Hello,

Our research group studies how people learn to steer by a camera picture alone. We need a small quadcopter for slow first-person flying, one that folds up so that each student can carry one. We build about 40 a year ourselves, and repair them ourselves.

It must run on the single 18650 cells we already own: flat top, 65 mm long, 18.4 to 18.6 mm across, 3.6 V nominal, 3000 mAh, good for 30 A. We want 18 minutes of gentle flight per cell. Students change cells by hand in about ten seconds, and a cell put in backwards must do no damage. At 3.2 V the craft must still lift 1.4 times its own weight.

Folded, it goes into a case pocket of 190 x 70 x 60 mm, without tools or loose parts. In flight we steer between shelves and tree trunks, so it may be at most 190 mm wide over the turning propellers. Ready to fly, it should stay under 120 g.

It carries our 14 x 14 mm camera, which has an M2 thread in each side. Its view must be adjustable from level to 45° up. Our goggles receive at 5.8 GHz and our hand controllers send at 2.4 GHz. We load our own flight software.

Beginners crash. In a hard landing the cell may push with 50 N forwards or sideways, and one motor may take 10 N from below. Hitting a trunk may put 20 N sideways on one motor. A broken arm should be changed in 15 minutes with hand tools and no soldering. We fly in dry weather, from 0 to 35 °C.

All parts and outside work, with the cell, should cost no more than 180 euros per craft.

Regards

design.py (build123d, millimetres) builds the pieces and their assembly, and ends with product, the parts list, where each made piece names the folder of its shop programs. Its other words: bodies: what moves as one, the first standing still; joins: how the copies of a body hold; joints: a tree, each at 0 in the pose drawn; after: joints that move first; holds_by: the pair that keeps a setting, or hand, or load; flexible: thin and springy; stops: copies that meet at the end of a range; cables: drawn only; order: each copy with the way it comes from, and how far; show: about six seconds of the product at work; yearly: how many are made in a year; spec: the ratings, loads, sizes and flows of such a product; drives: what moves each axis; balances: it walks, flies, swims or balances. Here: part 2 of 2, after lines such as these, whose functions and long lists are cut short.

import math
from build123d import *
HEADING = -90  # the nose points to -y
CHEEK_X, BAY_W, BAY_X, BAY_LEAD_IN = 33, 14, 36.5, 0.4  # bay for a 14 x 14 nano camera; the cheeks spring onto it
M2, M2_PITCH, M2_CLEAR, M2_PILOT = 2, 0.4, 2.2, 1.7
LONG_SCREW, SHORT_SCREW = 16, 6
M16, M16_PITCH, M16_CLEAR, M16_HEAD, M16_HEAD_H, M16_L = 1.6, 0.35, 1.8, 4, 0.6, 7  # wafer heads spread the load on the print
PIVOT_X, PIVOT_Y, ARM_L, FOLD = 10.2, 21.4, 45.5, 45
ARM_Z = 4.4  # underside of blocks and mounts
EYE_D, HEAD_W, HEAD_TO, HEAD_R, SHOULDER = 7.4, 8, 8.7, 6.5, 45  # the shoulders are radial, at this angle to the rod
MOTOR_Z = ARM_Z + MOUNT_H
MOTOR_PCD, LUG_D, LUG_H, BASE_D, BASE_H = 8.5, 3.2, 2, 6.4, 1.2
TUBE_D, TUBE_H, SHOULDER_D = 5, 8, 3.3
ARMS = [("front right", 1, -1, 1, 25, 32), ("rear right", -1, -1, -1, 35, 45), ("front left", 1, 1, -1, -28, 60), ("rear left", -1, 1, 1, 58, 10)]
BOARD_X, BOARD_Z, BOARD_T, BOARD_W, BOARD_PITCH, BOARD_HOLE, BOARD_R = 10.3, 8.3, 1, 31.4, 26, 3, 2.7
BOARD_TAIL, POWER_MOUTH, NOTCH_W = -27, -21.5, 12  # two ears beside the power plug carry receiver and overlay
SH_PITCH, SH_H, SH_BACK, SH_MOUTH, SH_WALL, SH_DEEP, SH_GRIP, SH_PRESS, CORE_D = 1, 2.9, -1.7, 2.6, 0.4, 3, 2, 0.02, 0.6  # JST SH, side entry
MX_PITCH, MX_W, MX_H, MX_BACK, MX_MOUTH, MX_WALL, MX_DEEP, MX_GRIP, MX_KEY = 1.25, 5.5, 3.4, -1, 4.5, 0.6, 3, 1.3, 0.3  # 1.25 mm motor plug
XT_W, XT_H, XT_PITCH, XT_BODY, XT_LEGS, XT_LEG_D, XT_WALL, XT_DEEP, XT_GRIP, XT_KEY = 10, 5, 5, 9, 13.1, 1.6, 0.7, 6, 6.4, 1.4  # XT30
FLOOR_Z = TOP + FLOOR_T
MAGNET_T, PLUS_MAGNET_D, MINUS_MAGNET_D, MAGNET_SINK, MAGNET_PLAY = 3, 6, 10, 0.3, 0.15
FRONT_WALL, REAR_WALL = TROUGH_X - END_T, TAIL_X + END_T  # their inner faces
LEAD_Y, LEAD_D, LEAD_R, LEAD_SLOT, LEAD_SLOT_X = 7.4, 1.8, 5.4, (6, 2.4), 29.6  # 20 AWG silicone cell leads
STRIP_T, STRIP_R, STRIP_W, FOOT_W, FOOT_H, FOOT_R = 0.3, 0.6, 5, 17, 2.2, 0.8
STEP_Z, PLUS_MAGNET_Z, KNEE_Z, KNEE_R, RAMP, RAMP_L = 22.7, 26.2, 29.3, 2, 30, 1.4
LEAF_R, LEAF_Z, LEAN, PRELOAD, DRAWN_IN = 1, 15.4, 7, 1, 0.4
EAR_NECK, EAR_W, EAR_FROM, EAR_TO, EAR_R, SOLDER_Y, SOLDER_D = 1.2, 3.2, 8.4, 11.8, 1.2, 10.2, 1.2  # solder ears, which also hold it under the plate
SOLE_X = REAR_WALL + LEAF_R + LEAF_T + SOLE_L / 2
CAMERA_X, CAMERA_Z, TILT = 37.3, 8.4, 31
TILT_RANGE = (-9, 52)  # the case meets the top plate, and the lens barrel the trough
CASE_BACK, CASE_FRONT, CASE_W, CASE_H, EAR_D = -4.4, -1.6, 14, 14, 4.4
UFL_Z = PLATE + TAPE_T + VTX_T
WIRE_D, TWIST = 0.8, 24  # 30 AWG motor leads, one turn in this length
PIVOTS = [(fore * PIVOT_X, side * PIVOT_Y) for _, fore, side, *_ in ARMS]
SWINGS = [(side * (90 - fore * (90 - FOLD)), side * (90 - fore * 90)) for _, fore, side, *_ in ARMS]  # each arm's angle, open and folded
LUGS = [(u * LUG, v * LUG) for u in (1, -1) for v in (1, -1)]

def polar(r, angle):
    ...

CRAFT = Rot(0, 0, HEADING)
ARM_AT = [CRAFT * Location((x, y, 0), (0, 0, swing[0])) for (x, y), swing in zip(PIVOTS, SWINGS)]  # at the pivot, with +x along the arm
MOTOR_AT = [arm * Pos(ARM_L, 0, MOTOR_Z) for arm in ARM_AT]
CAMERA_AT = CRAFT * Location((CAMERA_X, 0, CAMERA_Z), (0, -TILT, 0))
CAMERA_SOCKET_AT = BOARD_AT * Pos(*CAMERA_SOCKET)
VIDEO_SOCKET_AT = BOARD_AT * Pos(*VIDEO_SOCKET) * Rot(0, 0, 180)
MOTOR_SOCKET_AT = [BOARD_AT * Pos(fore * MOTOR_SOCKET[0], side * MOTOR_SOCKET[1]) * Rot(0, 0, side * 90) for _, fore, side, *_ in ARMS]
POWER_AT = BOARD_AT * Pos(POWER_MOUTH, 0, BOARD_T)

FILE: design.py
def motor_leads(k):
    """Three twisted leads from a motor's base, along the nose side of its rod, to their plug under the board."""
    name, fore, side, *_ = ARMS[k]
    hand = -side  # the side of the arm that faces the nose
    # Along the arm, beside it, height; then in the body. Folding draws on a rear lead, so it has a bow between the cradles
    if fore > 0:
        way, bow = [(38, 0, 11.2), (33, 0.9, 10.6), (27, 2.0, 9.2), (20, 3.0, 7.4), (13.5, 4.5, 6.0), (8.5, 6.0, 4.6)], [(18.7, 20.2, 3.9), (18, 17.8, 4.5)]
    else:
        way = [(38, 0, 11.2), (34, 0.9, 10.9), (28, 2.3, 9.8), (20, 4, 8.4), (11.5, 6.4, 7.3), (6.7, 7.4, 6.9)]
        bow = [(-3.6, 27.4, 6.6), (-0.2, 25.2, 6.4), (3, 23.8, 7.4), (3, 21.6, 10.3), (1.6, 19, 10.5), (2, 17, 8)]
    spine = Edge.make_spline([(ARM_AT[k] * Pos(u, hand * v, z)).position for u, v, z in way] + [in_craft(x, side * y, z) for x, y, z in bow])
    turns = round(spine.length / TWIST * 2) / 2
    steps, leads = round(turns * 8), []
    for phase in range(3):
        points = [(ARM_AT[k] * Pos(ARM_L - u, (phase - 1) * WIRE_D * hand, MOTOR_Z + z)).position for u, z in ((TUBE_D / 2 + 0.5, 2.3), (5.2, 1.8))]
        for step in range(steps + 1):
            across = (spine % (step / steps)).cross(Vector(0, 0, 1)).normalized()
            a, b = polar(0.62 * WIRE_D, 45 * step + 90 + side * 120 * (phase - 1))
            points.append(spine @ (step / steps) + across * a + across.cross(spine % (step / steps)) * b)
        pin = side * (1 - phase) * math.cos(2 * math.pi * turns) * MX_PITCH
        points += [(MOTOR_SOCKET_AT[k] * Pos(MX_MOUTH + MX_GRIP + out, pin, -MX_H / 2)).position for out in (1.2, 0)]
        on_arm = [(p - MOTOR_AT[k].position).length < ARM_L - 2 * HEAD_TO for p in points]
        leads.append(cable(WIRE_D, "black rubber", [(f"{name} arm" if out else "frame", p) for out, p in zip(on_arm, points)]))
    return leads


def camera_leads():
    """Supply, ground and video, with a loop under the board for the tilt and for drawing the camera out of the nose."""
    loop = [(0.7, -0.7, 29, 1.4, 6.8), (0.9, 0, 29.6, 4.4, 6), (0.3, 0.8, 27.6, 7.2, 4.6), (-0.7, 0.6, 23.8, 6.4, 3.6), (-0.9, 0, 22.6, 2.4, 3.3),
            (-0.5, -0.8, 24.8, -1.6, 3.3), (0, -0.9, 29, -2.2, 3.7)]  # how the cores lie side by side, and their middle
    return [cable(CORE_D, f"{colour} rubber", [
        ("frame", (CAMERA_SOCKET_AT * Pos(SH_MOUTH + SH_GRIP, -n * SH_PITCH, -SH_H / 2)).position),
        *on_frame(*[(x + n * dx, y + n * dy, z) for dx, dy, x, y, z in loop]),
        *[("camera", (CAMERA_AT * Pos(CASE_BACK - out, -n - 1.5, 0)).position) for out in (1.5, 0)]])
        for n, colour in zip((-1, 0, 1), ("red", "black", "yellow"))]


def transmitter_leads():
    """Supply, ground, video and control, from the board's right ear over the can to the pads at the transmitter's tail."""
    way = [(-0.6, -0.7, -20.8, -8.2, 7.2), (-0.9, 0.3, -19.4, -4.4, 7), (-0.9, 0, -15.6, -1.2, 6.6), (-0.7, -0.6, -16, 3.4, 6.6), (0, -1, -19.8, 5, 6.1),
           (0, -1, -22.4, 5, UFL_Z)]  # how the cores lie side by side, and their middle
    return [cable(CORE_D, f"{colour} rubber", [
        ("frame", (VIDEO_SOCKET_AT * Pos(SH_MOUTH + SH_GRIP, n * SH_PITCH, -SH_H / 2)).position),
        *on_frame(*[(x + n * dx, y + n * dy, z) for dx, dy, x, y, z in way])])
        for n, colour in zip((1.5, 0.5, -0.5, -1.5), ("red", "black", "yellow", "white"))]


def cell_leads():
    """From the two contacts to the power plug. They are long enough to plug in with the top plate lying beside the craft."""
    foot = (FRONT_WALL - STRIP_T, LEAD_Y, FLOOR_Z + FOOT_H / 2)
    plus = [(33, LEAD_Y, 20), (29.8, LEAD_Y, 18.4), (26.6, LEAD_Y, 15), (18, 7.2, 13.4), (6, 7.4, 12.8), (-8, 8.2, 12.4)]
    minus = [(-29, 12, 14.5), (-23, 12.2, 14.7), (-13, 10, 14.9), (-3, 8.4, 14.9), (3.2, 5.6, 14.9), (5.6, 0, 14.9), (3.2, -5.6, 14.9), (-3, -8.2, 14.9), (-11, -8.4, 14.7)]
    # Each turns into the plug in a half circle; plus passes under minus
    for lead, side, heights in ((plus, 1, (11.8, 11.4, 11, 10.8, 10.9, 11.4)), (minus, -1, (14.3, 14, 13.6, 13.2, 12.8, 12.2))):
        for step, z in enumerate(heights):
            out, across = polar(LEAD_R, 90 - 30 * step)
            lead.append((BOARD_X + POWER_MOUTH - XT_GRIP - out, side * (LEAD_R - XT_PITCH / 2 + across), z))
    cups = [[("frame", (POWER_AT * Pos(-XT_GRIP, side * XT_PITCH / 2, XT_H / 2)).position)] for side in (-1, 1)]
    return [cable(LEAD_D, "red rubber", on_frame(foot, *plus) + cups[0]),
            cable(LEAD_D, "black rubber", on_frame((SOLE_X, SOLDER_Y, LEAF_Z - LEAD_D / 2), *minus) + cups[1])]


def cable(d, finish, points):
    """A cable that runs smoothly through (body, point)."""
    at = [Vector(p) for _, p in points]
    ways = [(at[min(k + 1, len(at) - 1)] - at[max(k - 1, 0)]).normalized() for k in range(len(at))]
    return {"d": d, "finish": finish, "through": [[body, xyz(p), xyz(way)] for (body, _), p, way in zip(points, at, ways)]}


def xyz(v):
    return [round(c, 3) for c in v]


def in_craft(x, y, z):
    return (CRAFT * Pos(x, y, z)).position


def on_frame(*points):
    return [("frame", in_craft(*p)) for p in points]


def thread(male, d, pitch, start, end):
    return {"male": male, "d": d, "pitch": pitch, "from": start, "to": end}


def button_screw(length):
    """Locked by a dry polyamide patch (DIN 267-28), which leaves nothing on the prints and grips again after a service."""
    return {"bought": f"button head socket screw M2 x {length}, with nylon patch", "material": "steel", "finish": "stainless steel",
            "threads": [thread(True, M2, M2_PITCH, [0, 0, 0], [0, 0, -length])]}


def plug_way(k):
    """A motor's plug is drawn straight out; a front one then goes forward past its block, a rear one out through the arch."""
    _, fore, side, *_ = ARMS[k]
    moves = [(0, 7, 0), (6, 0, 0), (0, 0, 20)] if fore > 0 else [(0, 6, 0), (-2, 0, 0), (0, 20, 0)]
    return [xyz(in_craft(x, side * y, z)) for x, y, z in moves]


def motor_part(material, finish, grams):
    return {"bought": "brushless outrunner motor 1103, 15000 KV, 1S, 5 A, 0.16 ohm, shaft 1.5", "material": material, "finish": finish, "grams": grams}


def copies(piece, first, count=1):
    return [f"{piece}-{first + k}" for k in range(count)]


NAMES = [arm[0] for arm in ARMS]
PROPS = ["Propeller CCW-1", "Propeller CW-1", "Propeller CW-2", "Propeller CCW-2"]
STATORS = [[f"Motor {part}-{k + 1}" for part in ("base", "stator", "winding")] + copies("Bearing outer ring", 2 * k + 1, 2) for k in range(4)]
ROTORS = [[f"{part}-{k + 1}" for part in ("Motor bell", "Motor magnets", "Motor shaft", "Shaft washer", "Shaft clip")] + copies("Bearing inner ring", 2 * k + 1, 2) for k in range(4)]
MOTOR_SCREWS = [copies("Motor screw", 4 * k + 1, 4) for k in range(4)]
OUTWARD = [[*polar(1, HEADING + swing[0]), 0] for swing in SWINGS]
FOLDED = [folded - spread for spread, folded in SWINGS]
STOWED = [(swing[0] - arm[4] + 90) % 180 - 90 for swing, arm in zip(SWINGS, ARMS)]  # blades along the arm
SPIN = [arm[3] for arm in ARMS]
ABOVE, BELOW, AHEAD, AFT, LEFT, RIGHT = (xyz(in_craft(*way)) for way in ((0, 0, 1), (0, 0, -1), (1, 0, 0), (-1, 0, 0), (0, 1, 0), (0, -1, 0)))
BLACK, ORANGE = "#26262a plastic", "#d9763f plastic"
CAMERA = "nano FPV camera 14 x 14 mm, 1/3 inch, 2.1 mm lens, 5 V 0.5 W"
ANTENNA = "sleeve dipole antenna 5.8 GHz with U.FL plug"

product = {
    "name": "18650 micro folding FPV quadcopter",
    "yearly": 40,
    "pieces": {
        "Bottom plate": {"folder": "bottom_plate", "material": "PETG", "finish": BLACK},
        "Top plate": {"folder": "top_plate", "material": "PETG", "finish": BLACK},
        "Pivot block": {"folder": "pivot_block", "material": "PETG", "finish": ORANGE},
        "Motor mount": {"folder": "motor_mount", "material": "PETG", "finish": ORANGE},
        "Rear contact": {"folder": "rear_contact", "material": "phosphor bronze", "finish": "nickel", "flexible": True},
        "Front contact": {"folder": "front_contact", "material": "brass C260", "finish": "nickel"},
        "Control board": {"folder": "control_board", "material": "FR4", "finish": "#14302c plastic"},
        "Rod": {"bought": "pultruded carbon rod 3 x 41", "material": "carbon fibre", "finish": "#3a3c40 plastic", "grams": 0.45},
        "Insert": {"bought": "INSERT M2x2.5"},
        "Friction ring": {"bought": "O-ring 2.5 x 1.5, NBR 90 Shore A", "material": "rubber NBR", "finish": "black rubber"},
        "Pivot screw": button_screw(LONG_SCREW),
        "Tail screw": button_screw(SHORT_SCREW),
        "Camera screw": button_screw(SHORT_SCREW),
        "Board screw": {"bought": "thread-forming button head screw M2 x 16", "material": "steel", "finish": "blackened steel",
                        "threads": [thread(True, M2, -M2_PITCH, [0, 0, 0], [0, 0, -LONG_SCREW])]},
        "Motor screw": {"bought": "wafer head screw M1.6 x 7, head 4, cross recess, with nylon patch", "material": "steel", "finish": "blackened steel",
                        "threads": [thread(True, M16, M16_PITCH, [0, 0, 0], [0, 0, -M16_L])]},
        "Motor base": {**motor_part("aluminium 7075", "black anodised", 0.37), "threads": [thread(False, M16, M16_PITCH, [u, v, 0], [u, v, LUG_H]) for u, v in LUGS]},
        "Motor stator": motor_part("silicon steel", "dark grey paint", 0.75),
        "Motor winding": motor_part("copper", "copper", 0.45),
        "Bearing outer ring": motor_part("bearing steel", "steel", 0.08),
        "Bearing inner ring": motor_part("bearing steel", "steel", 0.04),
        "Motor bell": motor_part("aluminium and steel", "black anodised", 0.8),
        "Motor magnets": motor_part("neodymium", "nickel", 0.55),
        "Motor shaft": motor_part("hardened steel", "steel", 0.22),
        "Shaft washer": motor_part("brass", "brass", 0.004),
        "Shaft clip": motor_part("spring steel", "blackened steel", 0.01),
        "Propeller CCW": {"bought": "two-blade propeller, 65 mm class, 1.5 bore, anticlockwise", "material": "PC", "finish": "#ff7a30 clear plastic", "grams": 0.35},
        "Propeller CW": {"bought": "two-blade propeller, 65 mm class, 1.5 bore, clockwise", "material": "PC", "finish": "#ff7a30 clear plastic", "grams": 0.35},
        "Grommet": {"bought": "silicone damping grommet M2 for a 3 mm hole", "material": "silicone", "finish": "#1478f0 rubber"},
        "Board buffer": {"bought": "self-adhesive rubber buffer 6 x 8.2, 50 Shore A", "material": "rubber EPDM", "finish": "black rubber"},
        "Motor socket": {"bought": "Molex PicoBlade socket 53048-0310, 1.25 mm, 3 ways", "material": "PA6", "finish": "black plastic"},
        "Motor plug": {"bought": "Molex PicoBlade plug 51021-0300, 1.25 mm, 3 ways, as crimped on the motor's leads", "material": "PA6", "finish": "black plastic"},
        "Power socket": {"bought": "XT30PW-M socket, 15 A steady, 30 A peak", "material": "PA6", "finish": "#e8c020 plastic", "grams": 1.3},
        "Power plug": {"bought": "XT30U-F plug, 15 A steady, 30 A peak", "material": "PA6", "finish": "#e8c020 plastic", "grams": 0.9},
        "Receiver aerial": {"bought": "wire antenna 2.4 GHz, 31 mm, enamelled", "material": "copper", "finish": "#8a2a20 paint"},
        "Camera socket": {"bought": "JST SH socket SM03B-SRSS-TB", "material": "PA6", "finish": "white plastic"},
        "Camera plug": {"bought": "JST SH plug SHR-03V-S", "material": "PA6", "finish": "white plastic"},
        "Video socket": {"bought": "JST SH socket SM04B-SRSS-TB", "material": "PA6", "finish": "white plastic"},
        "Video plug": {"bought": "JST SH plug SHR-04V-S", "material": "PA6", "finish": "white plastic"},
        "Foam tape": {"bought": "double-sided foam tape 11 x 13 x 1", "material": "foam", "finish": "dark grey rubber"},
        "Video transmitter": {"bought": "video transmitter module 5.8 GHz, 25 to 200 mW, 5 V 1.5 W", "material": "FR4", "finish": "dark grey paint", "grams": 1.2},
        "Antenna lead": {"bought": ANTENNA, "material": "copper in FEP", "finish": "#a9aab4 plastic", "grams": 0.25},
        "Antenna whip": {"bought": ANTENNA, "material": "brass in heat shrink", "finish": "black plastic", "grams": 0.35},
        "Camera": {"bought": CAMERA, "material": "ABS", "finish": "black plastic", "grams": 1.9,  # its threads are brass bushes
                   "threads": [thread(False, M2, M2_PITCH, [0, s * BAY_W / 2, 0], [0, s * (BAY_W / 2 - 2.8), 0]) for s in (1, -1)]},
        "Camera lens": {"bought": CAMERA, "material": "glass", "finish": "#0c1a20 plastic", "grams": 0.1},
        "Rear magnet": {"bought": "MAGNET 10x3"},
        "Front magnet": {"bought": "MAGNET 6x3"},
        "Cell": {"bought": "lithium-ion cell 18650, flat top, 3.6 V 3000 mAh 30 A", "material": "steel", "finish": "#5fe070 plastic", "grams": 46.5},  # its ends are bare steel
    },
    "bodies": {
        "frame": ["Bottom plate-1", "Top plate-1"],
        **{f"{name} arm": [f"Pivot block-{k + 1}", f"Friction ring-{k + 1}", f"Rod-{k + 1}", f"Motor mount-{k + 1}", *MOTOR_SCREWS[k], *STATORS[k]] for k, name in enumerate(NAMES)},
        **{f"{name} rotor": [*ROTORS[k], PROPS[k]] for k, name in enumerate(NAMES)},
        "camera": ["Camera-1", "Camera lens-1", "Camera screw-1", "Camera screw-2"],
    },
    "joins": [
        *[[insert, "Bottom plate-1", "press"] for insert in copies("Insert", 1, 6)],  # melted in with a hot tip
        *[[f"Rod-{k}", f"{socket}-{k}", "glue"] for k in range(1, 5) for socket in ("Pivot block", "Motor mount")],
        *[[prop, f"Motor shaft-{k + 1}", "press"] for k, prop in enumerate(PROPS)],
        *[[f"Grommet-{k}", other, "press"] for k in range(1, 5) for other in ("Control board-1", f"Board screw-{k}")],
        *[join for unit in ("Camera", "Video", "Power") for join in ([f"{unit} socket-1", "Control board-1", "solder"], [f"{unit} plug-1", f"{unit} socket-1", "press"])],
        ["Camera lens-1", "Camera-1", "glue"],
        *[join for k in range(1, 5) for join in ([f"Motor socket-{k}", "Control board-1", "solder"], [f"Motor plug-{k}", f"Motor socket-{k}", "press"])],
        ["Receiver aerial-1", "Control board-1", "solder"],
        ["Board buffer-1", "Top plate-1", "glue"],
        ["Foam tape-1", "Bottom plate-1", "glue"], ["Video transmitter-1", "Foam tape-1", "glue"],
        ["Antenna lead-1", "Video transmitter-1", "press"],  # a U.FL plug snaps on
        ["Antenna lead-1", "Bottom plate-1", "glue"],  # with silicone, which peels out for a change
        ["Rear contact-1", "Top plate-1", "glue"], ["Rear magnet-1", "Rear contact-1", "glue"],  # each only at its top, so that both legs of the spring bend
        ["Front contact-1", "Top plate-1", "glue"], ["Front magnet-1", "Top plate-1", "glue"],
        ["Cell-1", "Rear magnet-1", "magnet"],  # the front magnet and the spring hold it too; each magnet pulls through its contact
    ],
    "joints": [
        *[{"name": f"{name} fold", "type": "hinge", "on": "frame", "moves": f"{name} arm", "at": xyz(in_craft(*PIVOTS[k], ARM_Z)), "axis": ABOVE, "range": sorted([0, FOLDED[k]]),
           "after": {f"{name} spin": STOWED[k]}, "holds_by": [f"Friction ring-{k + 1}", "Top plate-1"]} for k, name in enumerate(NAMES)],  # about 40 N, and 70 mN m of drag
        *[{"name": f"{name} spin", "type": "hinge", "on": f"{name} arm", "moves": f"{name} rotor", "at": xyz(MOTOR_AT[k].position), "axis": ABOVE} for k, name in enumerate(NAMES)],
        {"name": "camera tilt", "type": "hinge", "on": "frame", "moves": "camera", "at": xyz(CAMERA_AT.position), "axis": RIGHT, "range": [end - TILT for end in TILT_RANGE],
         "holds_by": ["Camera-1", "Bottom plate-1"]},
    ],
    "stops": [
        *[{"joint": f"{name} fold", "at": end, "between": [f"Pivot block-{k + 1}", "Bottom plate-1"]} for k, name in enumerate(NAMES) for end in (0, FOLDED[k])],
        *[{"joint": "camera tilt", "at": end - TILT, "between": ["Camera-1", "Top plate-1"]} for end in TILT_RANGE],
    ],
    # 15000 rpm/V is 0.64 mN m an ampere, and 0.4 A goes to friction: 3 A steady, 4.9 A at full throttle.
    # At 30000 rpm, where a propeller takes 2.8 mN m and lifts 54 g: 2.0 V of back-EMF, 4.9 A x (0.16 ohm of motor + 0.05 of bridge) and
    # 20.4 A x 0.031 ohm of cell, contacts, leads and inlet make 3.66 V. On a fuller cell the controller trims the throttle to this;
    # at 3.2 V it gives 27000 rpm and 44 g. It hovers at 21000 rpm and 1.4 mN m
    "drives": [{"joint": f"{name} spin", "by": [f"Motor base-{k + 1}", f"Motor bell-{k + 1}"], "rated": 0.0016, "peak": 0.0028, "speed": 180000, "brake": False} for k, name in enumerate(NAMES)],
    "balances": True,
    # The cell feeds the board's J1 through its contacts, 20 AWG leads and the XT30 plug: 3.0 to 4.2 V. A low cell is shown on the overlay; nothing switches off in the air
    # Rails:  VBAT, through fuse F1 (30 A) and transistor Q25, which blocks a reversed cell: 7 A in hover, 20 A at full throttle, for the bridges and their four processors
    #         VLOGIC, through fuse F2 (3 A) and transistor Q26, which does the same: 1.2 A, for the converter
    #         +5V, step-up converter U9 on the board: 0.8 A, for camera (0.1 A), transmitter (0.3 A) and the regulator (0.2 A)
    #         +3V3, regulator U10 on the board: 0.5 A, for processor, gyro, overlay and receiver
    # Motors: front right U1 and J2, rear right U2 and J3, front left U3 and J4, rear left U4 and J5; each has three half bridges
    #         and three twisted leads on a keyed plug. The rotor's place is read from its back-EMF: there is no encoder and no brake
    # Camera: three cores (+5V, ground, video) to socket J6.  Transmitter: four cores (+5V, ground, video, control) to socket J7
    # USB socket J8 is for settings and feeds only +5V, through a diode; a resistor in each throttle line keeps it from feeding the speed controllers
    # The cell is charged out of the craft
    # Gyro U6 and receiver U7, with its filter and wire aerial, are on the board. Stop: the radio's disarm switch or failsafe, and lifting out the cell
    "cables": [
        *[lead for k in range(4) for lead in motor_leads(k)],
        *cell_leads(),
        *camera_leads(),
        *transmitter_leads(),
    ],
    "order": [
        {"put": ["Bottom plate-1"]},
        {"put": copies("Insert", 1, 6), "from": ABOVE, "travel": 20},
        {"put": copies("Board screw", 1, 4), "from": BELOW, "travel": 20},
        {"put": copies("Grommet", 1, 4), "from": ABOVE, "travel": 20},
        {"put": ["Foam tape-1"], "from": ABOVE, "travel": 20},
        {"put": ["Video transmitter-1"], "from": ABOVE, "travel": 20},
        {"group": "board", "steps": [  # its five processors are flashed through their test pads, and it is run on the bench, before it goes in
            {"put": ["Control board-1"]},
            {"put": ["Camera socket-1", "Video socket-1", *copies("Motor socket", 1, 4), "Receiver aerial-1"], "from": BELOW, "travel": 6},
            {"put": ["Power socket-1"], "from": ABOVE, "travel": 6},
            {"put": ["Camera plug-1"], "from": AHEAD, "travel": 6},
            {"put": ["Video plug-1"], "from": AFT, "travel": 6}]},
        {"put": ["@board"], "from": ABOVE, "travel": 20},
        {"put": ["Antenna lead-1", "Antenna whip-1"], "from": ABOVE, "travel": 20},
        {"put": ["Camera-1", "Camera lens-1"], "from": ABOVE, "travel": 20},
        {"put": ["Camera screw-1"], "from": RIGHT, "travel": 10},
        {"put": ["Camera screw-2"], "from": LEFT, "travel": 10},
        *[step for k, name in enumerate(NAMES) for step in (
            {"group": name, "steps": [  # block and mount cure clamped on one flat plate: their undersides lie in a plane, which sets the motor upright. Epoxy is wiped out of the mount's middle hole
                {"put": [f"Pivot block-{k + 1}"]},
                {"put": [f"Rod-{k + 1}"], "from": OUTWARD[k], "travel": 12},
                {"put": [f"Motor mount-{k + 1}"], "from": OUTWARD[k], "travel": 12},
                {"put": STATORS[k] + ROTORS[k], "from": ABOVE, "travel": 12},
                {"put": MOTOR_SCREWS[k], "from": BELOW, "travel": 12}]},
            {"put": [f"@{name}"], "from": ABOVE, "travel": 20},  # the cradle closes far enough round the eye to hold the arm up
            {"put": [f"Motor plug-{k + 1}"], "path": plug_way(k)})],
        {"put": copies("Friction ring", 1, 4), "from": ABOVE, "travel": 10},
        # The leads are soldered to the contacts first, away from magnets and plastic. The minus lead stays under the plate,
        # the plus lead's free end goes down through its slot, and the plug is soldered on last
        {"group": "top", "steps": [
            {"put": ["Top plate-1"]},
            {"put": ["Front magnet-1"], "from": AFT, "travel": 6},
            {"put": ["Front contact-1"], "from": AFT, "travel": 6},
            {"group": "minus contact", "steps": [{"put": ["Rear contact-1"]}, {"put": ["Rear magnet-1"], "from": LEFT, "travel": 15}]},
            {"put": ["@minus contact"], "from": BELOW, "travel": 25},
            {"put": ["Board buffer-1"], "from": BELOW, "travel": 10}]},
        {"put": ["Power plug-1"], "path": [xyz(in_craft(-XT_DEEP - 0.1, 0, 0)), [0, 0, 20]]},
        {"put": ["@top"], "from": ABOVE, "travel": 20},
        {"put": copies("Tail screw", 1, 2), "from": ABOVE, "travel": 25},
        {"put": copies("Pivot screw", 1, 4), "from": ABOVE, "travel": 25},
        {"put": PROPS, "from": ABOVE, "travel": 12},  # each shaft stands on a pin through its mount, so that its bearings take none of the force
        {"put": ["Cell-1"], "from": ABOVE, "travel": 25},
    ],
    "show": [
        {"move": {f"{name} spin": STOWED[k] for k, name in enumerate(NAMES)}, "seconds": 0.5},
        {"move": {f"{name} fold": FOLDED[k] for k, name in enumerate(NAMES)}, "seconds": 1.2},
        {"move": {**{f"{name} fold": 0 for name in NAMES}, "camera tilt": -TILT}, "seconds": 1.2},
        {"move": {"camera tilt": 0}, "seconds": 0.6},
        {"move": {f"{name} spin": 2160 * SPIN[k] for k, name in enumerate(NAMES)}, "seconds": 3, "steady": True},
    ],
    "spec": {"grams": 100, "volts": 3.7, "run_hours": 0.3,
             # A hard landing: the cell against the front wall and the side, and the craft on one motor
             "loads": [{"on": "Top plate-1", "newtons": 50, "way": AHEAD, "at": xyz(in_craft(FRONT_WALL + MAGNET_SINK, 0, PLUS_MAGNET_Z))},
                       {"on": "Cell-1", "newtons": 50, "way": LEFT},
                       {"on": "Motor mount-1", "newtons": 10, "way": ABOVE}]},
}
